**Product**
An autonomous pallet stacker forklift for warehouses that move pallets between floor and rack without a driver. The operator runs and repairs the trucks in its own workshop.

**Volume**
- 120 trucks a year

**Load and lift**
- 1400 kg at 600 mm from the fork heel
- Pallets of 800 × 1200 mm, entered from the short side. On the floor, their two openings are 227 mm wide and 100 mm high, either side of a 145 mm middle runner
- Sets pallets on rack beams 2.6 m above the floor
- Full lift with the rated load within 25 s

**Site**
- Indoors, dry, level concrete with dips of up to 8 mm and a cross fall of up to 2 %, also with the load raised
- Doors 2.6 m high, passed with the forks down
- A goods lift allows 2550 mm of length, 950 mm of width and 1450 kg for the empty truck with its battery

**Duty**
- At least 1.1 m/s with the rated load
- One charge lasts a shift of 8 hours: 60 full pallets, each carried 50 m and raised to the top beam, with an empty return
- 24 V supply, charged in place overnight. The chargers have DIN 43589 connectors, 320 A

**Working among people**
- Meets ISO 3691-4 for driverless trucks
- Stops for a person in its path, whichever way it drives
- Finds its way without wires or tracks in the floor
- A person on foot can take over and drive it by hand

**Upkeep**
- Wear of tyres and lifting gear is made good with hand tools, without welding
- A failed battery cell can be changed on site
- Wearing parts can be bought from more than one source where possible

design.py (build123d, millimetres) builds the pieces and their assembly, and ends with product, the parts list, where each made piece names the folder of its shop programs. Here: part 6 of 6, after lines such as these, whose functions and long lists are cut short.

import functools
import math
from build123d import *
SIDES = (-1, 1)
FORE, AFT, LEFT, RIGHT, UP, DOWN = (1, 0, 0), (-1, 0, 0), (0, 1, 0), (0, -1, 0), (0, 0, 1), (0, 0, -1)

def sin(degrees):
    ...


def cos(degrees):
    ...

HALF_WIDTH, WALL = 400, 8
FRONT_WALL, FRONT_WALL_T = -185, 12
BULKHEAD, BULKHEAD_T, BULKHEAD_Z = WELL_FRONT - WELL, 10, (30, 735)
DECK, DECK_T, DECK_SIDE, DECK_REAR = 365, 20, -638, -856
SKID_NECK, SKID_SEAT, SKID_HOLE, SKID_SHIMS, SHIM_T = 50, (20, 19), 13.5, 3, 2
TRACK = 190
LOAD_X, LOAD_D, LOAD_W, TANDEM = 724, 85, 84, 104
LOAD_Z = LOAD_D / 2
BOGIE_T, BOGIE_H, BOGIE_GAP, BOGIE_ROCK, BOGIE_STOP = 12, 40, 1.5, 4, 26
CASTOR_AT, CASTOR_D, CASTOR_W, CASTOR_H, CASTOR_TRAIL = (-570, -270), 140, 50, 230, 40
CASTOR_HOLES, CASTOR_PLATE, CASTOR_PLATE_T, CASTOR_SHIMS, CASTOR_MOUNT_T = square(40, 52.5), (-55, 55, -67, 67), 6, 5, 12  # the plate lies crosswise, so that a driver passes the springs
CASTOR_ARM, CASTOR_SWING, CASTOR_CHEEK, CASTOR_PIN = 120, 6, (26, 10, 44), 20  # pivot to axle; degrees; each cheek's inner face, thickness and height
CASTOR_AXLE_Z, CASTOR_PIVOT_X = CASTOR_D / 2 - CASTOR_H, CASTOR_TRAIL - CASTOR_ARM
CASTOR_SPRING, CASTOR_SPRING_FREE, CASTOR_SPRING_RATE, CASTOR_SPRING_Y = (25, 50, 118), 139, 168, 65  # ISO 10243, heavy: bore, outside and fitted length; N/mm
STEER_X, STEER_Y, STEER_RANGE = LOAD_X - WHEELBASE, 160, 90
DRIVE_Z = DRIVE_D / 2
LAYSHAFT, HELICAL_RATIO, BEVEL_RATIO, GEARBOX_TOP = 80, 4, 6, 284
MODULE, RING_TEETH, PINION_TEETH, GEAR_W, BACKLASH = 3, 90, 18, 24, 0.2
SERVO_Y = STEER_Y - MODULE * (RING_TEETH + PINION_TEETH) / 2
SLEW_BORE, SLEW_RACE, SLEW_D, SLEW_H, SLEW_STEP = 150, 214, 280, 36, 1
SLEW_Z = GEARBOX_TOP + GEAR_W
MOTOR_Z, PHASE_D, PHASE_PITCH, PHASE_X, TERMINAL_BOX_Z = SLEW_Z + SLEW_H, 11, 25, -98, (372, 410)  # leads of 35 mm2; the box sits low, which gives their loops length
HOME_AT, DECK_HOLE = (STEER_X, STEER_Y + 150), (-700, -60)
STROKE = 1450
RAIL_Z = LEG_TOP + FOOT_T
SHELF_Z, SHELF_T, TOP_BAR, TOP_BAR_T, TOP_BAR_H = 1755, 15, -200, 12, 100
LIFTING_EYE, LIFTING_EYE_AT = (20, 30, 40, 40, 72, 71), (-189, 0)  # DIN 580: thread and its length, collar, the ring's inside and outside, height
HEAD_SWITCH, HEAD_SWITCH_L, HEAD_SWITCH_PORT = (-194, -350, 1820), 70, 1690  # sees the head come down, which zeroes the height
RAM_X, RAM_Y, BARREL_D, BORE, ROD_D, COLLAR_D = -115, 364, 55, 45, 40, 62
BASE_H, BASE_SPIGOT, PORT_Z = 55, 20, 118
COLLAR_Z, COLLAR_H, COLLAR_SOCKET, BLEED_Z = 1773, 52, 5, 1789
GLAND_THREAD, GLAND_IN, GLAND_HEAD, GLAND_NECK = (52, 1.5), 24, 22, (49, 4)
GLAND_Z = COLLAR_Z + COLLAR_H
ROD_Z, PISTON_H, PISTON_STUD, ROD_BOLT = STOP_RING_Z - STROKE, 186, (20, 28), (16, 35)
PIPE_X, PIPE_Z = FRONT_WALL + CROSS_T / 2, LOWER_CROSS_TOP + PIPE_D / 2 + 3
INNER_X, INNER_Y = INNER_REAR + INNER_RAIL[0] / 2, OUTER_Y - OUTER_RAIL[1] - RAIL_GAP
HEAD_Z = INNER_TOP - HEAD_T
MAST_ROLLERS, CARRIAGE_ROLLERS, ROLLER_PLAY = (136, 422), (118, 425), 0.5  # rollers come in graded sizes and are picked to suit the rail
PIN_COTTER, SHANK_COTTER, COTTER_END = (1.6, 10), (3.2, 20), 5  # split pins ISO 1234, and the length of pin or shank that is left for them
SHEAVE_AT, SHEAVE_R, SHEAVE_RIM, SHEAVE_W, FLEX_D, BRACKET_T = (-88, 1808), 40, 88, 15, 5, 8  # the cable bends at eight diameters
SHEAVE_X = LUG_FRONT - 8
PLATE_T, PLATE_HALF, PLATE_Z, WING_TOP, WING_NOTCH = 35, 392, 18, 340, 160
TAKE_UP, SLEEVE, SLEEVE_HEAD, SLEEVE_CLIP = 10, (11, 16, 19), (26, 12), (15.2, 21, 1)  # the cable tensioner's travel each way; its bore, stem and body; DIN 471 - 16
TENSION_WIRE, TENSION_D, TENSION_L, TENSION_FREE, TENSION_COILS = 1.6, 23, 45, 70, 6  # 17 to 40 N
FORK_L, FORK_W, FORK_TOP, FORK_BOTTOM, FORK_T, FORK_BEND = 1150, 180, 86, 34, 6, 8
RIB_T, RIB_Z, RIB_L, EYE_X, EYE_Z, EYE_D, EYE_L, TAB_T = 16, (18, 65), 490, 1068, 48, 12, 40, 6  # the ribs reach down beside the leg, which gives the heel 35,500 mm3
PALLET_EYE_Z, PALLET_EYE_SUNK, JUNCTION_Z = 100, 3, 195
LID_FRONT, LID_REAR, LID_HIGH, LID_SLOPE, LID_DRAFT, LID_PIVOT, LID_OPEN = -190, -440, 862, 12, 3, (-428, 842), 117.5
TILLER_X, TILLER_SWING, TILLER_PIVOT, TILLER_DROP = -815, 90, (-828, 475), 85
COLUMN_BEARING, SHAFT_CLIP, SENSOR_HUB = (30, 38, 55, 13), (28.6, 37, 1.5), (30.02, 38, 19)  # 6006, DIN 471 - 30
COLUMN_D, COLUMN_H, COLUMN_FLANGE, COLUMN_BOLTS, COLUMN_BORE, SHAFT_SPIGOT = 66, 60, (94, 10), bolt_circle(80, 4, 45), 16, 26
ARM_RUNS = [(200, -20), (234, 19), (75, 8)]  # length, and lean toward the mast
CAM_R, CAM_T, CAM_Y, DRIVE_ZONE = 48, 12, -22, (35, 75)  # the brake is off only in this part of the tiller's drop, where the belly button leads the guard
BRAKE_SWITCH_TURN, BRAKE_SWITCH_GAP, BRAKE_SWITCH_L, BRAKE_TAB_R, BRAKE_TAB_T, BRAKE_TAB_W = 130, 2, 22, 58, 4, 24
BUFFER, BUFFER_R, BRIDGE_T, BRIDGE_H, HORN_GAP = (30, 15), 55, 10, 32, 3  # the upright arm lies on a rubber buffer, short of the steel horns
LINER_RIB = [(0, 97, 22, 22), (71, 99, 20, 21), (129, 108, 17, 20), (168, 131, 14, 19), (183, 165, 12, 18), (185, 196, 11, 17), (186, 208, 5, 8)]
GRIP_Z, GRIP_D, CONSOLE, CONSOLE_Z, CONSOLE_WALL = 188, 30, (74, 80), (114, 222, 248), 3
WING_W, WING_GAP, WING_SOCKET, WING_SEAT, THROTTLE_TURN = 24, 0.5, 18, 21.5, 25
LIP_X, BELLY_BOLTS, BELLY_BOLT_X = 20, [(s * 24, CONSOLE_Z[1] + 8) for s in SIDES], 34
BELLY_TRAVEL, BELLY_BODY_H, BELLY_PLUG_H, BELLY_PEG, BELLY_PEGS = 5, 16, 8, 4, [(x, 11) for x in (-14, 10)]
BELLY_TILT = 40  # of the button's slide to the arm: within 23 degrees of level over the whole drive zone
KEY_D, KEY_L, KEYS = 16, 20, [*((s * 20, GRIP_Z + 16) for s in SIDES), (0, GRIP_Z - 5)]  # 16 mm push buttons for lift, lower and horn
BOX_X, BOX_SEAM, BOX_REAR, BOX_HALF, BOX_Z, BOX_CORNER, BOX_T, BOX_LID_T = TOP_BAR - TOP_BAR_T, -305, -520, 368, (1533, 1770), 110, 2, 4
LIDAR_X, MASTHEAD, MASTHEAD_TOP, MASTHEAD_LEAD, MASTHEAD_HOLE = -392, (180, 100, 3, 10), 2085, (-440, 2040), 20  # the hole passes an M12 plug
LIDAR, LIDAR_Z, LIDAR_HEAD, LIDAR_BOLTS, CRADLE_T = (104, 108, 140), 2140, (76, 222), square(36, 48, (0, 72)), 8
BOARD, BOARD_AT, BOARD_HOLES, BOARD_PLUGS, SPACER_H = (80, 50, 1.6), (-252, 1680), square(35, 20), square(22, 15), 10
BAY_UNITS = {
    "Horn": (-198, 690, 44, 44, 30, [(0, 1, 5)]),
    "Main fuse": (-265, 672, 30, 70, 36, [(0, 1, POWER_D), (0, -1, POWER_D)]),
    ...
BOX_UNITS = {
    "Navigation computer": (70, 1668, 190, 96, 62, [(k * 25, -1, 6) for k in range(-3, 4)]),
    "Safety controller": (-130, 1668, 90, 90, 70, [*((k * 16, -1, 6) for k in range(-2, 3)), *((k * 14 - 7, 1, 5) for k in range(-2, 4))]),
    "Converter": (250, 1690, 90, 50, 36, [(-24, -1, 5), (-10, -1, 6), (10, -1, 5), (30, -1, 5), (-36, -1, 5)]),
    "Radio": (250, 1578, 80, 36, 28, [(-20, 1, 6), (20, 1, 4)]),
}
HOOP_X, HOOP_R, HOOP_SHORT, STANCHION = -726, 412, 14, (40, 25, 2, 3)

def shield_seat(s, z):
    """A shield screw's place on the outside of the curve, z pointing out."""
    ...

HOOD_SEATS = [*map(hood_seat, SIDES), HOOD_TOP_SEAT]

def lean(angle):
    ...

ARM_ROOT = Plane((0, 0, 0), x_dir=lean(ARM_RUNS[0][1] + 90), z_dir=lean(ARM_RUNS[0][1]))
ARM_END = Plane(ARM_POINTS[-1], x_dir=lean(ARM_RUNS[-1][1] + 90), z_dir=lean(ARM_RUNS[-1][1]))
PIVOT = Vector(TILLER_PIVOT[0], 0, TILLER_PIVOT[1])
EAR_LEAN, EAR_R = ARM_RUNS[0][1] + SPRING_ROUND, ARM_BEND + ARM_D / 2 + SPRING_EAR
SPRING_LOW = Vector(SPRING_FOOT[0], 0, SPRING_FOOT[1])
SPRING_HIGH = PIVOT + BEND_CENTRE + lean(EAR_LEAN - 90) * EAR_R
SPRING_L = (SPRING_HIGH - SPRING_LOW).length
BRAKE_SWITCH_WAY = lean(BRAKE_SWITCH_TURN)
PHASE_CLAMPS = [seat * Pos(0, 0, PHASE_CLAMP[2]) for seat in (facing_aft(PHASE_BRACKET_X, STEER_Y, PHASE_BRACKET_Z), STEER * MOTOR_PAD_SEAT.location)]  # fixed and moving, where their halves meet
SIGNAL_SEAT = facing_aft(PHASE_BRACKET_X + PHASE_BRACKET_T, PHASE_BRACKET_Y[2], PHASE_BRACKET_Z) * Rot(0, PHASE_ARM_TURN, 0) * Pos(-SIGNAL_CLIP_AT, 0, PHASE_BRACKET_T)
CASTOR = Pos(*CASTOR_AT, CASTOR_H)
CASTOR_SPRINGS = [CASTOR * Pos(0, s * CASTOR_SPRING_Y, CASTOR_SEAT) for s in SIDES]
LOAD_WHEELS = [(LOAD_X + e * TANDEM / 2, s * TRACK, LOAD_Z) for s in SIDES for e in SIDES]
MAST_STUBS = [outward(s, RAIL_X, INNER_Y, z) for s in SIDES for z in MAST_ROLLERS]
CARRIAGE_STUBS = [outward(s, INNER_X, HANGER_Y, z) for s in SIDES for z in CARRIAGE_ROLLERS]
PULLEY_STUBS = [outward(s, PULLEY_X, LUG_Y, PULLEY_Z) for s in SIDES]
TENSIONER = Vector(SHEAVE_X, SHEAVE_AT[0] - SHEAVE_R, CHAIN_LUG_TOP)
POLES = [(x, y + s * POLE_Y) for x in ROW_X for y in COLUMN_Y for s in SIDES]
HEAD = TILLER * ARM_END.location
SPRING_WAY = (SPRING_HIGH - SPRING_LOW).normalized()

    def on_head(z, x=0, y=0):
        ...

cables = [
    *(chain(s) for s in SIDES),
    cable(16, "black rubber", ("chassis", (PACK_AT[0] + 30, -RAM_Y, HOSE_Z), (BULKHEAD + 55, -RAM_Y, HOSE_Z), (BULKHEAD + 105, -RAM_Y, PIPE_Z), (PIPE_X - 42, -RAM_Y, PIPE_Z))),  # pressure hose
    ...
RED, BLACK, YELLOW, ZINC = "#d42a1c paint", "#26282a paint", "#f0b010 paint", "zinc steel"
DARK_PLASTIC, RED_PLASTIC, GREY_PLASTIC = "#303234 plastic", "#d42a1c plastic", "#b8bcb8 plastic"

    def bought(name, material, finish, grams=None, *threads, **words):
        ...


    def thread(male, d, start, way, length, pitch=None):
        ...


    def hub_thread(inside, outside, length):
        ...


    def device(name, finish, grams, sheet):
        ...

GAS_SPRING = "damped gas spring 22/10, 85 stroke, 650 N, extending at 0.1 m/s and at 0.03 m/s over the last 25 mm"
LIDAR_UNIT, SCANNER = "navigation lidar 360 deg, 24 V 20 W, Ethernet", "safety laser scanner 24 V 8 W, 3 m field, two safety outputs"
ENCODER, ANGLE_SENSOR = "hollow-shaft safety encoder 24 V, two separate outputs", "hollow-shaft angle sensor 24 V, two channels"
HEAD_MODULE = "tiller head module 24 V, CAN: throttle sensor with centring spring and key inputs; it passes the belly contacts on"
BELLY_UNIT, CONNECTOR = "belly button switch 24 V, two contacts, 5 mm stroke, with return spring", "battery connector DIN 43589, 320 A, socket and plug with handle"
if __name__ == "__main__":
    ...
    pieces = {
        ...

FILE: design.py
        **{name: bought(f"split pin ISO 1234 {d} x {length}", "steel", ZINC, set=True) for name, (d, length) in (("Pin cotter", PIN_COTTER), ("Shank cotter", SHANK_COTTER))},
        "Lifting eye": bought("lifting eye bolt M20, grade 8, 2 t, with the sizes of DIN 580", "steel", ZINC, None, thread(True, LIFTING_EYE[0], (0, 0, 0), DOWN, LIFTING_EYE[1])),
        "Height encoder": bought("draw-wire encoder 24 V, 2 m", "aluminium", "#2c8cd0 paint", 250),
        "Junction box": bought("sensor junction box, M8 sockets", "PA6", DARK_PLASTIC, 150),
        "Tiller sensor": bought(ANGLE_SENSOR, "aluminium", DARK_PLASTIC, 180, thread(False, 4, (0, COLUMN_D / 2 + 6, 6), RIGHT, 6)), "Sensor hub": bought(ANGLE_SENSOR, "steel", "steel", 60, hub_thread(*SENSOR_HUB)),
        "Gas spring": bought(GAS_SPRING, "steel", BLACK, 175), "Gas spring rod": bought(GAS_SPRING, "steel", "chrome", 80),
        "Tiller buffer": bought("rubber buffer 30 x 15 on a steel plate, stud M8 x 10", "steel", "black rubber", 28, thread(True, 8, (0, 0, 0), DOWN, BRIDGE_T)),
        "Throttle": bought(HEAD_MODULE, "PA6", DARK_PLASTIC, 38), "Throttle hub": bought(HEAD_MODULE, "PA6", DARK_PLASTIC, 2),
        "Belly button": bought(BELLY_UNIT, "PA6", RED_PLASTIC, 40),
        "Belly switch": bought(BELLY_UNIT, "PA6", DARK_PLASTIC, 35, *(thread(False, 4, (LIP_X, y, z - CONSOLE_Z[1]), AFT, 8) for y, z in BELLY_BOLTS)),
        "Lift key": bought("push button 16 mm, 24 V, momentary", "PA6", DARK_PLASTIC, 6, thread(True, KEY_D, (0, 0, 0), DOWN, 12, 1)),
        "Key nut": bought("ring nut M16 x 1", "PA6", DARK_PLASTIC, None, thread(False, KEY_D, (0, 0, 0), UP, 4, 1)),

        "Navigation computer": bought("fanless industrial computer 24 V 25 W, Ethernet and CAN", "aluminium", "aluminium", 1600),
        "Safety controller": bought("safety controller 24 V 6 W, PL d, two channels", "PC", "#f0b010 plastic", 400),
        "Converter": bought("isolated DC converter 24 V to 24 V, 100 W", "aluminium", "aluminium", 350),
        "Radio": bought("WLAN client 24 V 4 W", "aluminium", GREY_PLASTIC, 150),
        "Board spacer": bought("hexagon spacer M3 x 10, male and female", "brass", "brass", None, thread(True, 3, (0, 0, 0), DOWN, 5), thread(False, 3, (0, 0, SPACER_H), DOWN, 7)),
        "Stop button": device("emergency stop button 22 mm, two contacts", RED_PLASTIC, 70, BOX_T + 1),
        "Stop disc": bought("emergency stop backing disc 66 mm", "PC", "#f5c518 plastic"),
        "Service cap": bought("blind grommet for an 8 mm hole in 2 mm", "rubber EPDM", "#f5d818 rubber"),
        "Sounder": device("panel sounder 24 V 1 W", GREY_PLASTIC, 50, BOX_T),
        "Beacon": device("LED beacon 24 V 3 W", "#e02030 plastic", 160, BOX_LID_T),
        "Aerial": device("WLAN aerial", "white plastic", 60, BOX_LID_T),
        "Key switch": device("key switch 22 mm, off - manual - automatic, three contacts", DARK_PLASTIC, 70, BOX_T),
        "Reset button": device("lit push button 22 mm, 24 V, for reset and start", "#2860c0 plastic", 40, BOX_T),
        "Display": device("touch display 3.5 inch, 24 V 6 W, for a 22 mm hole", DARK_PLASTIC, 200, BOX_T),
        **{f"{name} grommet": bought(f"slit cable grommet for a {hole} mm hole in {grip} mm", "rubber EPDM", "black rubber")
           for name, hole, grip in (("Deck", 40, DECK_T), ("Bulkhead", 30, BULKHEAD_T), ("Wall", 30, FRONT_WALL_T), ("Box", 30, BOX_T), ("Switch", 14, BOX_T), ("Lead", 14, WALL), ("Post", MASTHEAD_HOLE, MASTHEAD[2]), ("Power", 25, BULKHEAD_T))},
        "Conduit bush": bought("push-in end bush for a 22 mm bore", "PA6", DARK_PLASTIC), "Shaft bush": bought("slit push-in end bush for a 16 mm bore", "PA6", DARK_PLASTIC),
        "Panel nut": bought("ring nut M22 x 1.5", "PA6", DARK_PLASTIC, None, thread(False, 22, (0, 0, 0), UP, 6, 1.5)),
        "Lidar": bought(LIDAR_UNIT, "aluminium", "#2c9ce0 paint", 1900, *(thread(False, 6, (LIDAR[0] / 2, y, z), AFT, 11) for y, z in LIDAR_BOLTS)), "Lidar head": bought(LIDAR_UNIT, "PC", "#202224 plastic", 500),
        "Floor scanner": bought(SCANNER, "aluminium", YELLOW, 1100), "Scanner window": bought(SCANNER, "PC", "#202224 plastic", 100),
    }
    pieces["Gland"]["threads"] = [thread(True, GLAND_THREAD[0], (0, 0, -GLAND_NECK[1]), DOWN, GLAND_IN - GLAND_NECK[1], GLAND_THREAD[1])]
    pieces["Cylinder collar"]["threads"] = [thread(False, GLAND_THREAD[0], (0, 0, COLLAR_H - GLAND_NECK[1]), DOWN, GLAND_IN - GLAND_NECK[1], GLAND_THREAD[1])]
    pieces["Piston"]["threads"] = [thread(True, PISTON_STUD[0], (0, 0, 5), UP, PISTON_STUD[1] - 5)]
    pieces["Plunger"]["threads"] = [thread(False, PISTON_STUD[0], (0, 0, 0), UP, PISTON_STUD[1] + 5), thread(False, ROD_BOLT[0], (0, 0, HEAD_Z - ROD_Z), DOWN, ROD_BOLT[1])]
    pieces["Mast shelf"]["threads"] = [thread(False, EYE_D, (*HEAD_SWITCH[:2], 0), UP, SHELF_T, 1)]
    pieces["Drive deck"]["threads"] = [thread(False, EYE_D, (*HOME_AT, 0), UP, DECK_T, 1)]
    pieces["Carriage plate"]["threads"] = [thread(False, EYE_D, (0, PALLET_EYE_Z, 0), UP, PLATE_T, 1)]
    pieces["Brake tab"]["threads"] = [thread(False, EYE_D, PIVOT + Vector(0, CAM_Y, 0) + BRAKE_SWITCH_WAY * BRAKE_TAB_R, BRAKE_SWITCH_WAY, BRAKE_TAB_T, 1)]

    # ---- Bodies and joints
    def copy(name, *numbers):
        return [f"{name}-{k}" for k in numbers]

    def each(name, count):
        return copy(name, *range(1, count + 1))

    def one(*names):
        return [f"{name}-1" for name in names]

    def pairs(*names):
        return [c for name in names for c in each(name, 2)]

    def hinge(name, on, moves, point, axis, **words):
        return {"name": name, "type": "hinge", "on": on, "moves": moves, "at": list(point), "axis": list(axis), **words}

    def slide(name, on, moves, point, axis, travel, **words):
        return {"name": name, "type": "slide", "on": on, "moves": moves, "at": list(point), "axis": list(axis), "range": travel, **words}

    HANDS = {1: "right", 2: "left"}
    inner_rails, chain_ends = one("Inner rail", "Left inner rail"), pairs("Chain anchor", "Chain adjuster")
    bodies = {
        "chassis": one("Front wall"),
        "drive unit": one("Gearbox housing", "Hub bearing", "Tail bearing", "Layshaft bearing", "Input bearing", "Motor O-ring", "Traction motor", "Brake", "Motor encoder", "Ring gear", "Slewing inner ring")
        + each("Motor screw", 6) + each("Brake screw", 3) + each("Encoder screw", 2) + [c for name in ("Phase clamp", "Phase clamp washer", "Phase clamp screw with thread lock") for c in copy(name, 3, 4)],
        "drive wheel": one("Drive wheel", "Wheel shaft") + each("Wheel bolt", 5),
        "layshaft": one("Layshaft"),
        "traction rotor": one("Traction rotor", "Input pinion", "Brake disc", "Encoder hub", "Hub screw"),
        "steering pinion": one("Steering shaft", "Steering pinion", "Pinion washer", "Pinion screw"),
        "castor fork": one("Castor fork") + pairs("Castor spring"),
        "castor arm": one("Castor arm"),
        "castor wheel": one("Castor wheel"),
        **{f"{hand} bogie": [c for name in ("Bogie plate", "Load axle", "Axle sleeve") for c in copy(name, 2 * k - 1, 2 * k)]
           + [c for name in ("Axle washer", "Wheel bearing inner", "Axle set screw") for c in copy(name, *range(4 * k - 3, 4 * k + 1))] for k, hand in HANDS.items()},
        **{f"load wheel {k}": copy("Load wheel", k) + copy("Wheel bearing outer", 2 * k - 1, 2 * k) for k in range(1, 5)},
        "inner mast": inner_rails + one("Mast head", "Mast tie", "Cable duct", "Duct stay", "Sheave bracket", "Sheave screw", "Cable keeper", "Rail bolt")
        + pairs("Pulley lug", "Pulley stub", "Pulley circlip", "Roller stop", "Plunger", "Piston", "Piston seal", "Plunger bolt", "Pulley bearing inner", "Bracket screw", "Duct screw")
        + [c for name in ("Stub", "Stub circlip", "Side pad", "Pad shim", "Mast roller inner", "Pulley seal", "Chain keeper", "Stop bolt") for c in each(name, 4)],
        "carriage": one("Carriage plate", "Cable clamp", "Tension spring", "Pallet sensor", "Junction box")
        + pairs("Roller hanger", "Chain lug", "Clamp screw", "Fork", "Fork sheath", "Tip rim", "Tip plate", "Eye tab", "Fork tip sensor", "Junction screw", "Wing bolt")
        + each("Fork rib", 4) + each("Carriage roller inner", 4) + copy("Sensor nut", 2, 3, 4)
        + [c for name in ("Stub", "Stub circlip", "Side pad", "Pad shim") for c in copy(name, 5, 6, 7, 8)]
        + pairs("Chain adjuster") + [c for name in ("Anchor pin", "Pin cotter", "Shank cotter", "End link") for c in copy(name, 3, 4)] + copy("Anchor nut", *range(7, 13)),
        **{f"mast roller {k}": copy("Mast roller", k) for k in range(1, 5)},
        **{f"carriage roller {k}": copy("Carriage roller", k) for k in range(1, 5)},
        **{f"{hand} pulley": copy("Chain pulley", k) + copy("Pulley bearing outer", k) for k, hand in HANDS.items()},
        "cable sheave": one("Cable sheave"),
        "tensioner": one("Tension sleeve", "Sleeve circlip") + copy("Cable gland", 2),
        "tiller turret": one("Tiller shaft", "Shaft circlip", "Sensor hub", "Clevis base", "Spring foot", "Buffer bridge", "Tiller buffer", "Tiller pin", "Tiller clip", "Spring pivot", "Wave spring", "Brake tab", "Brake switch")
        + pairs("Clevis cheek", "Column bearing inner", "Shaft bush") + copy("Hub screw", 2) + copy("Sensor nut", 6),
        "tiller": one("Tiller arm", "Tiller hub", "Tiller rest", "Spring ear", "Brake cam", "Tiller yoke", "Tiller liner", "Tiller console", "Throttle", "Belly switch")
        + pairs("Hub bush", "Yoke screw", "Console screw", "Throttle screw", "Belly screw") + each("Lift key", len(KEYS)) + each("Key nut", len(KEYS)) + copy("Spring pivot", 2),
        "belly button": one("Belly button"),
        "gas spring": one("Gas spring"),
        "gas spring rod": one("Gas spring rod"),
        "butterflies": one("Throttle spindle", "Throttle hub") + pairs("Butterfly", "Butterfly screw"),
        "lid": one("Battery lid"),
    }
    steer_axis = (STEER_X, STEER_Y, DRIVE_Z)
    spring_short = (PIVOT + (SPRING_HIGH - PIVOT).rotate(Axis.Y, -TILLER_DROP) - SPRING_LOW).length
    joints = [
        hinge("steering", "chassis", "drive unit", (STEER_X, STEER_Y, SLEW_Z + SLEW_H / 2), UP, range=[-STEER_RANGE, STEER_RANGE]),
        hinge("traction", "drive unit", "drive wheel", steer_axis, LEFT),
        hinge("layshaft", "drive unit", "layshaft", (STEER_X, STEER_Y + LAYSHAFT, 214), UP),
        hinge("traction rotor", "drive unit", "traction rotor", (STEER_X, STEER_Y, MOTOR_Z), UP),
        hinge("steering pinion", "chassis", "steering pinion", (STEER_X, SERVO_Y, DECK), UP),
        hinge("castor swivel", "chassis", "castor fork", (*CASTOR_AT, CASTOR_H - 17), UP),
        hinge("castor arm", "castor fork", "castor arm", CASTOR.position + Vector(CASTOR_PIVOT_X, 0, CASTOR_AXLE_Z), RIGHT, range=[0, CASTOR_SWING]),
        hinge("castor wheel", "castor arm", "castor wheel", (CASTOR_AT[0] + CASTOR_TRAIL, CASTOR_AT[1], CASTOR_D / 2), LEFT),
        *(hinge(f"{hand} bogie", "chassis", f"{hand} bogie", (LOAD_X, SIDES[k - 1] * TRACK, LOAD_Z), LEFT, range=[-BOGIE_ROCK, BOGIE_ROCK], holds_by="load") for k, hand in HANDS.items()),  # it rocks freely, and the floor sets its angle
        *(hinge(f"load wheel {k}", f"{HANDS[(k + 1) // 2]} bogie", f"load wheel {k}", centre, LEFT) for k, centre in enumerate(LOAD_WHEELS, 1)),
        slide("lift", "chassis", "inner mast", (RAM_X, -RAM_Y, GLAND_Z), UP, [0, STROKE]),
        slide("carriage", "inner mast", "carriage", (INNER_X, 0, CARRIAGE_ROLLERS[0]), UP, [0, STROKE]),
        *(hinge(f"mast roller {k}", "inner mast", f"mast roller {k}", place.position, LEFT) for k, place in enumerate(MAST_STUBS, 1)),
        *(hinge(f"carriage roller {k}", "carriage", f"carriage roller {k}", place.position, LEFT) for k, place in enumerate(CARRIAGE_STUBS, 1)),
        *(hinge(f"{hand} pulley", "inner mast", f"{hand} pulley", PULLEY_STUBS[k - 1].position, LEFT) for k, hand in HANDS.items()),
        hinge("cable sheave", "inner mast", "cable sheave", (SHEAVE_X, *SHEAVE_AT), FORE),
        slide("tensioner", "carriage", "tensioner", TENSIONER, UP, [-TAKE_UP, TAKE_UP], holds_by="load"),  # the cable holds it against its spring
        hinge("tiller swing", "chassis", "tiller turret", (TILLER_X, 0, DECK), UP, range=[-TILLER_SWING, TILLER_SWING], holds_by=one("Wave spring", "Friction washer")),
        hinge("tiller", "tiller turret", "tiller", PIVOT, RIGHT, range=[0, TILLER_DROP], holds_by=one("Gas spring", "Gas spring rod")),
        hinge("gas spring", "tiller", "gas spring", SPRING_HIGH, RIGHT),
        slide("gas spring rod", "gas spring", "gas spring rod", SPRING_HIGH, -SPRING_WAY, [spring_short - SPRING_L, 0]),
        hinge("throttle", "tiller", "butterflies", (HEAD * Pos(0, 0, GRIP_Z)).position, LEFT, range=[-THROTTLE_TURN, THROTTLE_TURN], holds_by="hand"),  # let go, the module's spring centres it
        slide("belly button", "tiller", "belly button", on_head(CONSOLE_Z[1] + BELLY_BODY_H), -lean(ARM_RUNS[-1][1] - BELLY_TILT), [0, BELLY_TRAVEL], holds_by="hand"),  # let go, the switch's spring pushes it out
        hinge("lid", "chassis", "lid", (LID_PIVOT[0], 0, LID_PIVOT[1]), RIGHT, range=[0, LID_OPEN]),
    ]
    couples = [
        {"follows": "layshaft", "drive": "traction", "ratio": BEVEL_RATIO, "between": one("Layshaft", "Wheel shaft"), "unit": True},
        {"follows": "traction rotor", "drive": "layshaft", "ratio": -HELICAL_RATIO, "between": one("Input pinion", "Layshaft"), "unit": True},
        {"follows": "steering pinion", "drive": "steering", "ratio": -RING_TEETH / PINION_TEETH, "between": one("Steering pinion", "Ring gear")},
        {"follows": "carriage", "drive": "lift", "ratio": 1, "cable": True},
    ]
    stops = [
        *({"joint": "castor arm", "at": turn, "between": one("Castor arm", "Castor fork")} for turn in (0, CASTOR_SWING)),
        {"joint": "lift", "at": 0, "between": one("Inner rail", "Mast foot")},
        {"joint": "lift", "at": STROKE, "between": one("Piston", "Stop ring")},
        {"joint": "tensioner", "at": -TAKE_UP, "between": one("Sleeve circlip", "Cable clamp")},
        {"joint": "tensioner", "at": TAKE_UP, "between": one("Tension sleeve", "Cable clamp")},
        *({"joint": f"{hand} bogie", "at": s * BOGIE_ROCK, "between": copy("Bogie plate", 2 * k) + copy("Bogie stop", 2 * k)} for k, hand in HANDS.items() for s in SIDES),
        *({"joint": "tiller swing", "at": s * TILLER_SWING, "between": one("Clevis base") + copy("Swing stop", k)} for k, s in ((1, 1), (2, -1))),
        {"joint": "tiller", "at": 0, "between": one("Tiller arm", "Tiller buffer")},
        {"joint": "tiller", "at": TILLER_DROP, "between": one("Tiller rest", "Clevis cheek")},
        *({"joint": "throttle", "at": s * THROTTLE_TURN, "between": one("Butterfly", "Tiller console")} for s in SIDES),
        *({"joint": "belly button", "at": travel, "between": one("Belly button", "Belly switch")} for travel in (0, BELLY_TRAVEL)),
        {"joint": "lid", "at": 0, "between": one("Battery lid", "Lid rest")},
        {"joint": "lid", "at": LID_OPEN, "between": one("Battery lid", "Hood")},
    ]

    # ---- Joins. Welds are MIG fillets, stitched along the long seams, butt welds through the full section at the fork heels, and plug welds at the stubs. The battery case is welded from inside.
    # Screws in steel get medium threadlocker, taper threads get sealant, and the nuts of anchors, level rods and sensors lock by their preload.
    def to(kind, host, *copies):
        return [[c, host, kind] for c in copies]

    def matched(kind, first, second):
        return [[a, b, kind] for a, b in zip(first, second)]

    def twice(copies):
        return [c for c in copies for _ in SIDES]

    walls = one("Right wall", "Left wall")
    joins = [
        *to("weld", "Front wall-1", *walls, "Wall band-1", "Battery floor-1", *pairs("Leg", "Sill")),
        *to("weld", "Bulkhead-1", *walls, "Battery floor-1", "Drive deck-1", "Castor mount-1", *pairs("Leg", "Lid lug")),
        *to("weld", "Drive deck-1", *walls, *pairs("Hood post")),
        *to("weld", "Right wall-1", "Left wall-1", "Castor mount-1"),
        *to("weld", "Scanner pad-1", *walls),
        *to("weld", "Battery floor-1", *each("Battery chock", 4)), ["Socket pad-1", "Left wall-1", "weld"],
        *matched("weld", pairs("Sill", "Lid rest"), walls * 2), *matched("weld", pairs("Sill"), pairs("Leg")),
        *matched("weld", each("Leg cheek", 4), twice(pairs("Leg"))), *matched("weld", each("Leg cheek", 4), twice(pairs("Leg nose"))),
        *matched("press", each("Wheel bearing outer", 8), twice(each("Load wheel", 4))),
        *matched("press", each("Bogie stop", 4), each("Leg cheek", 4)), *matched("snap", pairs("Bogie clip"), pairs("Bogie pin")),
        ["Input pinion-1", "Traction rotor-1", "press"],  # k5, with a DIN 6885 key
        ["Hood stay-1", "Isolator shelf-1", "weld"],
        *to("weld", "Case bottom-1", *pairs("Case side", "Case end")), *(join for side in pairs("Case side") for join in to("weld", side, *pairs("Case end"))),
        *to("rests", "Case bottom-1", *each("Cell", 12)), ["Case bottom-1", "Battery floor-1", "rests"],
        *(join for rail in pairs("Outer rail") for join in to("weld", rail, *one("Lower crossmember", "Middle crossmember", "Screen bar", "Mast shelf"))),
        *matched("weld", pairs("Mast foot"), pairs("Outer rail")), *matched("weld", each("Shield post", 4), twice(pairs("Outer rail"))),
        ["Top bar-1", "Mast shelf-1", "weld"], ["Conduit-1", "Outer rail-1", "weld"], *to("press", "Conduit-1", *pairs("Conduit bush")), ["Switch tab-1", "Outer rail-2", "weld"],
        *matched("weld", pairs("Neck bracket"), pairs("Outer rail")),
        *matched("weld", pairs("Cylinder base", "Cylinder collar"), pairs("Cylinder tube") * 2),
        *matched("press", pairs("Guide bush", "Wiper"), pairs("Gland") * 2),
        *to("crimp", "Cross pipe-1", "Flow valve-1", "Burst valve-2"), *to("crimp", "Drop pipe-1", "Flow valve-1", "Burst valve-1"),  # cutting rings under union nuts, which can be undone
        *(join for rail in inner_rails for join in to("weld", rail, *one("Mast head", "Mast tie"))),
        *to("weld", "Mast head-1", *pairs("Pulley lug")),
        *to("weld", "Duct stay-1", "Mast tie-1", "Cable duct-1"),
        *matched("weld", each("Stub", 8) + pairs("Pulley stub"), twice(inner_rails + pairs("Roller hanger")) + pairs("Pulley lug")),
        *matched("press", each("Mast roller inner", 4) + each("Carriage roller inner", 4) + pairs("Pulley bearing inner"), each("Stub", 8) + pairs("Pulley stub")),
        *matched("snap", each("Stub circlip", 8) + pairs("Pulley circlip"), each("Stub", 8) + pairs("Pulley stub")), ["Sleeve circlip-1", "Tension sleeve-1", "snap"],
        *matched("press", each("Side pad", 8), each("Stub", 8)),
        *matched("press", pairs("Pulley bearing outer"), pairs("Chain pulley")),
        *matched("stake", each("Pin cotter", 4) + each("Shank cotter", 4), each("Anchor pin", 4) + chain_ends),  # their legs are bent over
        *matched("linked", each("End link", 4), each("Anchor pin", 4)),
        *to("weld", "Carriage plate-1", *pairs("Roller hanger", "Chain lug", "Fork"), *each("Fork rib", 4)),
        *matched("weld", pairs("Chain lug"), pairs("Roller hanger")), *matched("weld", each("Fork rib", 4), twice(pairs("Fork"))),
        *matched("weld", pairs("Tip rim", "Tip plate", "Fork sheath"), pairs("Fork") * 3), *matched("weld", pairs("Tip rim", "Eye tab"), pairs("Tip plate") * 2),
        *to("press", "Tiller column-1", *pairs("Column bearing outer")), *to("press", "Drive deck-1", *pairs("Swing stop"), *one("Slewing dowel", "Slewing diamond pin", "Gearmotor dowel", "Gearmotor diamond pin")),
        *to("press", "Tiller shaft-1", *pairs("Column bearing inner", "Shaft bush")),
        *to("weld", "Clevis base-1", *one("Tiller shaft", "Spring foot", "Brake tab"), *pairs("Clevis cheek")), *to("weld", "Buffer bridge-1", *pairs("Clevis cheek")),
        ["Shaft circlip-1", "Tiller shaft-1", "snap"], ["Tiller clip-1", "Tiller pin-1", "snap"],
        *to("weld", "Tiller arm-1", *one("Tiller hub", "Tiller rest", "Spring ear", "Brake cam")), *to("press", "Tiller hub-1", *pairs("Hub bush")),
        ["Throttle hub-1", "Throttle spindle-1", "press"], ["Tiller liner-1", "Tiller yoke-1", "overmould"],
        *to("weld", "Box front-1", *one("Box floor", "Box roof")), ["Post foot-1", "Box roof-1", "weld"], *to("weld", "Lidar post-1", *one("Post foot", "Post cap")), ["Lidar cradle-1", "Level plate-1", "weld"],
        *matched("press", each("Strap nut", 8), one("Box cover", "Box front") * 4),
        *matched("weld", each("Guard bar", 4), twice(pairs("Guard stanchion"))), *(join for hoop in pairs("Guard hoop") for join in to("weld", hoop, *pairs("Guard stanchion"))),
    ]

    # ---- Order of assembly
    def put(copies, way=None, travel=40, **words):
        return {"put": one(copies) if isinstance(copies, str) else copies, **({"from": list(way), "travel": travel} if way else {}), **words}

    def group(name, *steps):
        return {"group": name, "steps": list(steps)}

    def fit(name, way, travel):
        return put([f"@{name}"], way, travel)

    def sideways(copies, travel=40, sign=1):
        """The first half comes from the right, the second from the left; with sign -1, each from the middle."""
        half = len(copies) // 2
        return [put(copies[:half], (0, -sign, 0), travel), put(copies[half:], (0, sign, 0), travel)]

    def singly(copies, way, travel=40):
        return [put([c], way, travel) for c in copies]

    def bogie(k):
        wheels, outside = (2 * k - 1, 2 * k), (0, SIDES[k - 1], 0)
        steps = []
        for w in wheels:
            bearing = lambda n: copy("Wheel bearing inner", n) + copy("Wheel bearing outer", n)
            steps.append(group(f"wheel {w}", put(copy("Load wheel", w)), put(bearing(2 * w - 1), RIGHT, 20), put(copy("Axle sleeve", w), LEFT, 80), put(bearing(2 * w), LEFT, 20)))
        return [*steps, group(f"bogie {k}", put(copy("Bogie plate", 2 * k - 1)), put(copy("Load axle", *wheels), LEFT, 20), put(copy("Axle washer", *(2 * w - 1 for w in wheels)), LEFT, 110),
                              *(fit(f"wheel {w}", LEFT, 110) for w in wheels), put(copy("Axle washer", *(2 * w for w in wheels)), LEFT, 20), put(copy("Bogie plate", 2 * k), LEFT, 20),
                              put(copy("Axle set screw", *range(4 * k - 3, 4 * k + 1)), UP, 20)),
                fit(f"bogie {k}", UP, 90), put(copy("Bogie washer", *wheels), UP), put(copy("Bogie pin", k), outside, 160), put(copy("Bogie shim", k), (0, -SIDES[k - 1], 0), 10), put(copy("Bogie clip", k), AFT, 25), *sideways(copy("Bogie stop", *wheels), 30)]

    def cylinder(k):
        part = lambda name: copy(name, k)
        return [group(f"gland {k}", put(part("Gland")), put(part("Guide bush"), DOWN, 25), put(part("Rod seal"), UP, 25), put(part("Wiper"), UP, 10), put(part("Gland O-ring"), DOWN, 30)),
                group(f"plunger {k}", put(part("Plunger")), put(part("Piston"), DOWN, 35), put(part("Piston seal"), DOWN, 20)),
                group(f"cylinder {k}", put(part("Cylinder tube")), put(part("Cylinder base"), DOWN, 20), put(part("Cylinder collar"), UP, 20), fit(f"plunger {k}", UP, 1700), put(part("Stop ring"), UP, 100), fit(f"gland {k}", UP, 110),
                      put(part("Bleed valve"), (0, SIDES[k - 1], 0), 15))]

    def rollers(kind, first):
        numbers = range(first, first + 4)
        return [*(put(copy(f"{kind} roller inner", k) + copy(f"{kind} roller", k), RIGHT if k < 3 else LEFT, 40) for k in range(1, 5)),
                *sideways(copy("Stub circlip", *numbers), 10), *sideways(copy("Pad shim", *numbers), 10), *sideways(copy("Side pad", *numbers), 12)]

    def anchors(*numbers):
        nuts = lambda n: copy("Anchor nut", *(3 * k - 3 + n for k in numbers))
        outside = lambda k: Vector(0, SIDES[(k - 1) % 2], 0)
        return [*(group(f"anchor {k}", put([chain_ends[k - 1]]), put(copy("Anchor nut", 3 * k - 2), DOWN, 90), put(copy("End link", k), UP, 25), put(copy("Anchor pin", k), outside(k), 25),
                        put(copy("Pin cotter", k), AFT, 15)) for k in numbers),
                *(fit(f"anchor {k}", UP, 90) for k in numbers), put(nuts(2), DOWN, 55), put(nuts(3), DOWN, 45), *(put(copy("Shank cotter", k), -outside(k), 25) for k in numbers)]

    def phase_clamp(k):
        numbers, way = (2 * k - 1, 2 * k), Plane(PHASE_CLAMPS[k - 1]).z_dir
        return [*singly(copy("Phase clamp", *numbers), way), put(copy("Phase clamp washer", *numbers), way), put(copy("Phase clamp screw with thread lock", *numbers), way)]

    head_up, head_fore = ARM_END.z_dir, ARM_END.x_dir
    order = [
        put("Front wall"), put(pairs("Leg"), DOWN, 70), put("Bulkhead", AFT), put("Battery floor", UP, 700), put(each("Battery chock", 4), UP, 700), put("Wall band", FORE), put(pairs("Sill"), UP),
        put("Right wall", RIGHT, 420), put("Left wall", LEFT, 420), put("Castor mount", UP, 700), put("Drive deck", UP, 520), put(pairs("Hood post"), UP), put(pairs("Lid lug"), AFT),
        put(pairs("Lid rest"), UP), put("Socket pad", RIGHT), put("Scanner pad", AFT), put(copy("Leg cheek", 1, 3), RIGHT), put(copy("Leg cheek", 2, 4), LEFT), put(pairs("Leg nose"), FORE, 70),
        put("Deck grommet", UP), put(pairs("Bulkhead grommet", "Power grommet") + one("Wall grommet"), FORE, 30), put("Lead grommet", AFT),
        *bogie(1), *bogie(2),
        *(put(copy("Skid shim", 2 * k + 1, 2 * k + 2), DOWN) for k in range(SKID_SHIMS)), put(pairs("Skid"), DOWN), put(pairs("Skid screw"), DOWN, 65),
        *singly(each("Castor shim", CASTOR_SHIMS)[::-1], DOWN, CASTOR_H), put(one("Castor plate", "Castor fork", "Castor arm", "Castor wheel") + pairs("Castor spring"), DOWN, CASTOR_H),
        put(each("Castor bolt", 4), DOWN, CASTOR_H),
        # Drive unit. The gearbox's input pinion comes loose: it is pressed onto the motor's shaft while the shaft's other end stands on the anvil, and then slides into its bearing.
        group("motor", put(one("Traction motor", "Traction rotor")), put("Input pinion", DOWN, 30), put("Motor O-ring", DOWN, 50)),
        group("drive unit", put(one("Gearbox housing", "Wheel shaft", "Layshaft", "Input bearing", "Hub bearing", "Tail bearing", "Layshaft bearing")), put("Drive wheel", RIGHT, 60),
              put(each("Wheel bolt", 5), RIGHT), put("Ring gear", UP), put(one("Slewing inner ring", "Slewing outer ring"), UP), fit("motor", UP, 130), put(each("Motor screw", 6), UP, 100),
              put(one("Brake", "Brake disc"), UP, 80), put(each("Brake screw", 3), UP, 60), put(one("Motor encoder", "Encoder hub"), UP), put(each("Encoder screw", 2), UP), put("Hub screw", LEFT, 10)),
        put(one("Slewing dowel", "Gearmotor dowel", "Gearmotor diamond pin"), UP), put("Slewing diamond pin", DOWN),  # each diamond pin with its lands across the line to its dowel
        fit("drive unit", DOWN, 700), put(each("Slewing screw", 6), UP, 45),
        put(one("Steering gearmotor", "Steering shaft"), UP, 90), put(each("Gearmotor screw", 4), UP), put("Steering pinion", DOWN, 60), put("Pinion washer", DOWN), put("Pinion screw", DOWN),
        put("Home sensor", UP, 90), put("Sensor nut", UP),
        group("column", put("Tiller column"), put(one("Column bearing inner", "Column bearing outer"), UP, 20), put(copy("Column bearing inner", 2) + copy("Column bearing outer", 2), DOWN, 20)),
        fit("column", DOWN, 60), put(each("Column screw", 4), DOWN), put(pairs("Swing stop"), UP),
        # Controllers and power pack
        group("shelf", put("Isolator shelf"), put("Hood stay", UP)),
        group("controllers", put("Controller panel"), put(one(*BAY_UNITS), AFT), put(each("Controller screw", 2 * len(BAY_UNITS)), AFT), fit("shelf", AFT, 40), put(pairs("Shelf screw"), AFT),
              put("Isolator", UP), put(pairs("Isolator screw"), UP), put("Phase bracket", AFT), put(pairs("Phase bracket screw"), AFT), *phase_clamp(1),
              *singly(one("Signal clip", "Signal clip screw with thread lock"), Plane(SIGNAL_SEAT).z_dir)),
        fit("controllers", UP, 500), put(each("Panel screw", 4), AFT, 20), *phase_clamp(2), put("Gutter", UP, 80), put(pairs("Gutter screw"), AFT, 20),
        group("power pack", put("Oil tank"), put("Pump manifold", UP, 170), put("Pressure sensor", LEFT, 15), put("Pump motor", UP), put(each("Pump screw", 4), UP, 200)),
        put(each("Rubber mount", 4), UP), put(["@power pack"], path=[[-25, 0, 0], [0, 0, 680]]), put(each("Pack screw", 4), UP),
        # Mast
        *cylinder(1), *cylinder(2),
        group("pipes", put("Flow valve"), put("Cross pipe", LEFT), put("Drop pipe", DOWN)),
        group("outer mast", put("Lower crossmember"), put(pairs("Outer rail"), FORE), put(pairs("Mast foot"), DOWN), put(one("Middle crossmember", "Screen bar"), AFT), put("Mast shelf", AFT, 150),
              put("Top bar", DOWN), *sideways(each("Shield post", 4)), put("Conduit", RIGHT), put("Conduit bush", DOWN, 15), put(copy("Conduit bush", 2), UP, 15), put("Switch tab", LEFT), *sideways(pairs("Neck bracket")),
              fit("cylinder 1", UP, 1760), fit("cylinder 2", UP, 1760), *sideways(pairs("Cylinder set screw")), put(each("Neck bolt", 4), FORE), put("Head switch", UP, 80), put(copy("Sensor nut", 7), UP, 60),
              put(pairs("Burst valve"), AFT), put(["@pipes"], path=[[0, 0, 20], [-80, 0, 0]]), put("Screen", FORE), put(pairs("Screen strip"), FORE), put(each("Screen screw", 8), FORE), *anchors(1, 2)),
        fit("outer mast", FORE, 1250), put(each("Mast washer", 8), FORE), put(each("Mast bolt", 8), FORE),
        group("carriage", put("Carriage plate"), put(pairs("Roller hanger"), AFT), put(pairs("Chain lug"), AFT, 110), *sideways(copy("Stub", 5, 6, 7, 8)), put(pairs("Fork"), FORE), put(pairs("Fork sheath"), DOWN, 50),
              put(each("Fork rib", 4), DOWN, 50), put(pairs("Tip rim"), FORE), put(pairs("Tip plate"), UP), put(pairs("Eye tab"), DOWN, 50), *rollers("Carriage", 5), *anchors(3, 4),
              put(pairs("Fork tip sensor"), FORE, 60), put(copy("Sensor nut", 2, 3), FORE, 35), put("Pallet sensor", AFT, 45), put(copy("Sensor nut", 4), AFT, 20), put("Junction box", AFT), put(pairs("Junction screw"), AFT),
              *sideways(pairs("Wing bolt"))),
        *(group(f"pulley {k}", put(copy("Chain pulley", k)), put(copy("Pulley bearing inner", k) + copy("Pulley bearing outer", k), (0, -SIDES[k - 1], 0))) for k in HANDS),
        group("head", put("Mast head"), put(pairs("Pulley lug"), DOWN, 100), *sideways(pairs("Pulley stub"), 16)),
        group("tensioner", put("Tension sleeve"), put(copy("Cable gland", 2), DOWN, 15), put("Tension spring", UP, 70), put("Cable clamp", UP, 25), put("Sleeve circlip", UP, 10)),
        group("inner mast", put("Mast tie"), *sideways(inner_rails), *sideways(each("Stub", 4)), fit("head", UP, 110), put("Duct stay", FORE), put("Cable duct", FORE),
              *(put([part], path=[[0, SIDES[k - 1] * 27, 0], [0, 0, -100], [150, 0, 0]]) for k in HANDS for part in (f"Pulley seal-{k}", f"@pulley {k}")),
              *sideways(copy("Pulley seal", 3, 4), 10), *sideways(pairs("Pulley circlip"), 10), *sideways(each("Chain keeper", 4), 50, -1),
              *rollers("Mast", 1), fit("carriage", DOWN, 480), put(pairs("Roller stop"), UP), *sideways(each("Stop bolt", 4), 35, -1), put(["@tensioner"], path=[[0, 0, 30], [-80, 0, 0]]), put(pairs("Clamp screw"), UP),
              put("Sheave bracket", UP, 200), put(pairs("Bracket screw", "Duct screw"), FORE), put("Cable sheave", AFT), put("Sheave screw", AFT), put("Cable keeper", FORE)),
        fit("inner mast", UP, 1950), put(pairs("Plunger bolt"), UP, 90), put("Rail bolt", FORE),
        put("Cable arm", FORE, 120), put(pairs("Arm screw"), DOWN, 20), put("Cable gland", DOWN), put("Height encoder", FORE), put(pairs("Height encoder screw"), FORE),
        put("Mast switch", FORE), put(copy("Sensor nut", 5), FORE),
        put("Right shield", RIGHT, 80), put("Left shield", LEFT, 80), *(put(copy("Shield screw", 2 * k - 1, 2 * k), shield_seat(SIDES[k - 1], 0).z_dir, 15) for k in HANDS),
        # Battery
        group("battery", put("Case bottom"), put("Case side", AFT), put(copy("Case side", 2), FORE), *sideways(pairs("Case end")), *singly(each("Cell", 12), UP, 700),
              put(each("Long link", 8) + each("Short link", 3) + pairs("Pole lug"), UP), put(each("Pole bolt", len(POLES)), UP)),
        put(one("Battery socket", "Battery plug"), path=[[0, -60, 0], [0, 0, 380]]), put(pairs("Socket screw"), path=[[0, -60, 0], [0, 0, 320]]), fit("battery", UP, 800),
        # Tiller turret
        group("turret", put("Clevis base"), put("Tiller shaft", DOWN), *sideways(pairs("Clevis cheek")), put("Spring foot", UP), put("Brake tab", UP), put("Buffer bridge", UP),
              put("Tiller buffer", -ARM_ROOT.x_dir, 15), put("Shaft bush", DOWN, 15), put(copy("Shaft bush", 2), UP, 15),
              put("Brake switch", -BRAKE_SWITCH_WAY, 25), put(copy("Sensor nut", 6), BRAKE_SWITCH_WAY, 20), put("Wave spring", DOWN, 100)),
        put("Friction washer", UP), fit("turret", UP, 100), put("Shaft circlip", DOWN), put(one("Tiller sensor", "Sensor hub"), DOWN, 50), put("Sensor set screw", LEFT, 15), put(copy("Hub screw", 2), RIGHT, 10),
        # Covers
        put("Step cover", AFT, 270), put(pairs("Step washer"), UP), put(pairs("Step screw"), UP), put("Hood", UP, 540),
        *(put(copy(name, k), seat.z_dir) for name in ("Hood washer", "Hood screw") for k, seat in enumerate(HOOD_SEATS, 1)), put("Isolator knob", UP),
        put("Battery lid", UP, 130), *sideways(pairs("Lid pivot")),
        # Tiller arm and head
        group("yoke", put("Tiller yoke"), put("Tiller liner", in_place="poured")),
        group("console", put("Tiller console"), put(each("Lift key", len(KEYS)), head_fore, 25), put(each("Key nut", len(KEYS)), path=[list(head_fore * -18), list(head_up * 80)]),
              put(one("Throttle", "Throttle hub"), head_up, 90), put(pairs("Throttle screw"), head_up, 90), put("Throttle spindle", LEFT, 110), *sideways(pairs("Butterfly")), *sideways(pairs("Butterfly screw"))),

        group("tiller", put("Tiller arm"), put("Tiller hub", LEFT, 100), put("Tiller rest", LEFT, 110), put("Spring ear", lean(EAR_LEAN - 90)), put("Brake cam", -ARM_ROOT.z_dir),
              *sideways(pairs("Hub bush")), fit("yoke", head_up, 60), put(pairs("Yoke screw"), -head_fore),
              fit("console", head_up, 110), put(pairs("Console screw"), head_up, 160), put(one("Belly switch", "Belly button"), head_up), put(pairs("Belly screw"), head_fore)),
        fit("tiller", ARM_ROOT.z_dir, 120), put("Tiller pin", RIGHT, 120), put("Tiller clip", UP, 25), put(one("Gas spring", "Gas spring rod"), -ARM_ROOT.x_dir), put(pairs("Spring pivot"), LEFT, 25),
        # Automation kit
        group("box panel", put("Box panel"), put(one(*BOX_UNITS), AFT), put(each("Unit screw", 2 * len(BOX_UNITS)), AFT), put(each("Board spacer", 4), AFT), put("Interface board", AFT), put(each("Board screw", 4), AFT)),
        group("box", put("Box front"), put("Box floor", DOWN), put("Box roof", UP), put("Post foot", UP), put("Lidar post", UP), put("Post cap", UP), put("Post grommet", RIGHT), put(one("Box grommet") + pairs("Switch grommet"), FORE), put("Service cap", RIGHT), *sideways(pairs("Stop disc")),
              put(one("Stop button", "Sounder"), RIGHT), put(copy("Stop button", 2) + one("Key switch", "Reset button"), LEFT), put(pairs("Panel nut"), LEFT), put(copy("Panel nut", 5, 6, 7), RIGHT), *sideways(copy("Strap nut", 2, 4, 6, 8), 10, -1)),
        group("box cover", put("Box cover"), put("Display", AFT), put(copy("Panel nut", 8), FORE), *sideways(copy("Strap nut", 1, 3, 5, 7), 10, -1)),
        group("lidar", put("Level plate"), put("Lidar cradle", UP), put(one("Lidar", "Lidar head"), AFT), put(each("Lidar screw", 4), FORE)),
        fit("box", AFT, 60), fit("box panel", AFT, 320), put(each("Box screw", 4), AFT), put(pairs("Post bolt"), UP), put("Lifting eye", UP, 32),
        put(copy("Lead grommet", 2, 3), AFT), put(one("Beacon", "Aerial"), UP), put(copy("Panel nut", 3, 4), DOWN),
        fit("box cover", AFT, 230), *sideways(each("Cover strap", 4)), *sideways(each("Strap screw", 8)),
        put(each("Level rod", 4), UP), put(each("Level nut", 4), UP, 60), put(copy("Level nut", 5, 6, 7, 8), UP), fit("lidar", UP, 40), put(copy("Level nut", 9, 10, 11, 12), UP),
        put(one("Floor scanner", "Scanner window"), AFT), put(each("Scanner screw", 4), AFT),
        group("guard", put("Guard stanchion"), put(pairs("Guard hoop"), (-cos(HOOP_SHORT), sin(HOOP_SHORT), 0)), put(copy("Guard stanchion", 2), FORE), put(each("Guard bar", 4), FORE)),
        fit("guard", AFT, 480), *sideways(each("Guard screw", 8)),
    ]

    PAYLOAD, LOAD_CENTRE = 1400, 600
    product = {
        "name": "Laser-guided pallet stacker",
        "yearly": 120,
        "pieces": pieces,
        "bodies": bodies,
        "joins": joins,
        "joints": joints,
        "stops": stops,
        "couples": couples,
        "springs": [{"copy": "Tension spring-1", "from": ["tensioner", list(TENSIONER - Vector(0, 0, TENSION_L))], "to": ["carriage", list(TENSIONER)]},
                    *({"copy": name, "from": ["castor arm", list(place.position)], "to": ["castor fork", list(place.position + Vector(0, 0, CASTOR_SPRING[2]))]}
                      for name, place in zip(pairs("Castor spring"), CASTOR_SPRINGS))],
        "loops": [{"between": ["gas spring rod", "tiller turret"], "at": list(SPRING_LOW), "axis": list(RIGHT)}],
        "rolls": {"along": list(FORE), "driven_by": "traction",
                  "wheels": [["traction", "Drive wheel-1"], ["castor wheel", "Castor wheel-1"], *([f"load wheel {k}", f"Load wheel-{k}"] for k in range(1, 5))]},
        "drives": [
            {"joint": "traction", "by": one("Traction motor", "Traction rotor"), "rated": 185, "peak": 400, "speed": 650, "brake": True},  # 8.4 Nm x 24 x 0.92; 1.3 m/s
            {"joint": "steering", "by": one("Steering gearmotor", "Steering shaft"), "rated": 160, "peak": 320, "speed": 60},  # 0.76 Nm x 50 x 5 x 0.85
            {"joint": "lift", "by": one("Cylinder tube", "Piston"), "rated": 36000, "peak": 36400, "speed": 70, "brake": True},  # two 40 plungers; the rated load asks 126 bar, and the relief valve opens at 145; its brake is the check valve
        ],
        "tools": [{"on": "Fork-1", "at": [LOAD_CENTRE, 0, FORK_TOP], "payload_kg": PAYLOAD}],
        "carries": [{"on": pairs("Fork"), "newtons": round(PAYLOAD * 9.81)}],
        "cables": cables,
        "order": order,
        "show": [
            {"move": {"traction": 400}, "seconds": 1.2},
            {"move": {"lift": STROKE}, "seconds": 1.8},
            {"move": {"lift": 100}, "seconds": 1.4},
            {"move": {"traction": 0}, "seconds": 1},
            {"move": {"steering": 80, "lift": 0}, "seconds": 0.7},
            {"move": {"steering": 0}, "seconds": 0.5},
        ],
        "spec": {
            "grams": 1200000,
            "size": [2298, 850, 2362],
            "volts": 24,
            "loads": [{"on": "Tiller yoke-1", "newtons": 400, "way": list(LEFT), "at": list(on_head(GRIP_Z, 0, LINER_RIB[-2][0]))}, {"joint": "tiller", "newtons": 400},
                      *({"in": tube, "bar": 180} for tube in pairs("Cylinder tube"))],
            "flows": [{"of": "oil", "bar": 180, "in": [PIPE_X - 38, -RAM_Y, PIPE_Z], "out": [RAM_X, s * RAM_Y, RAIL_Z + BASE_H + 12], "bore": 6} for s in SIDES],
        },
    }
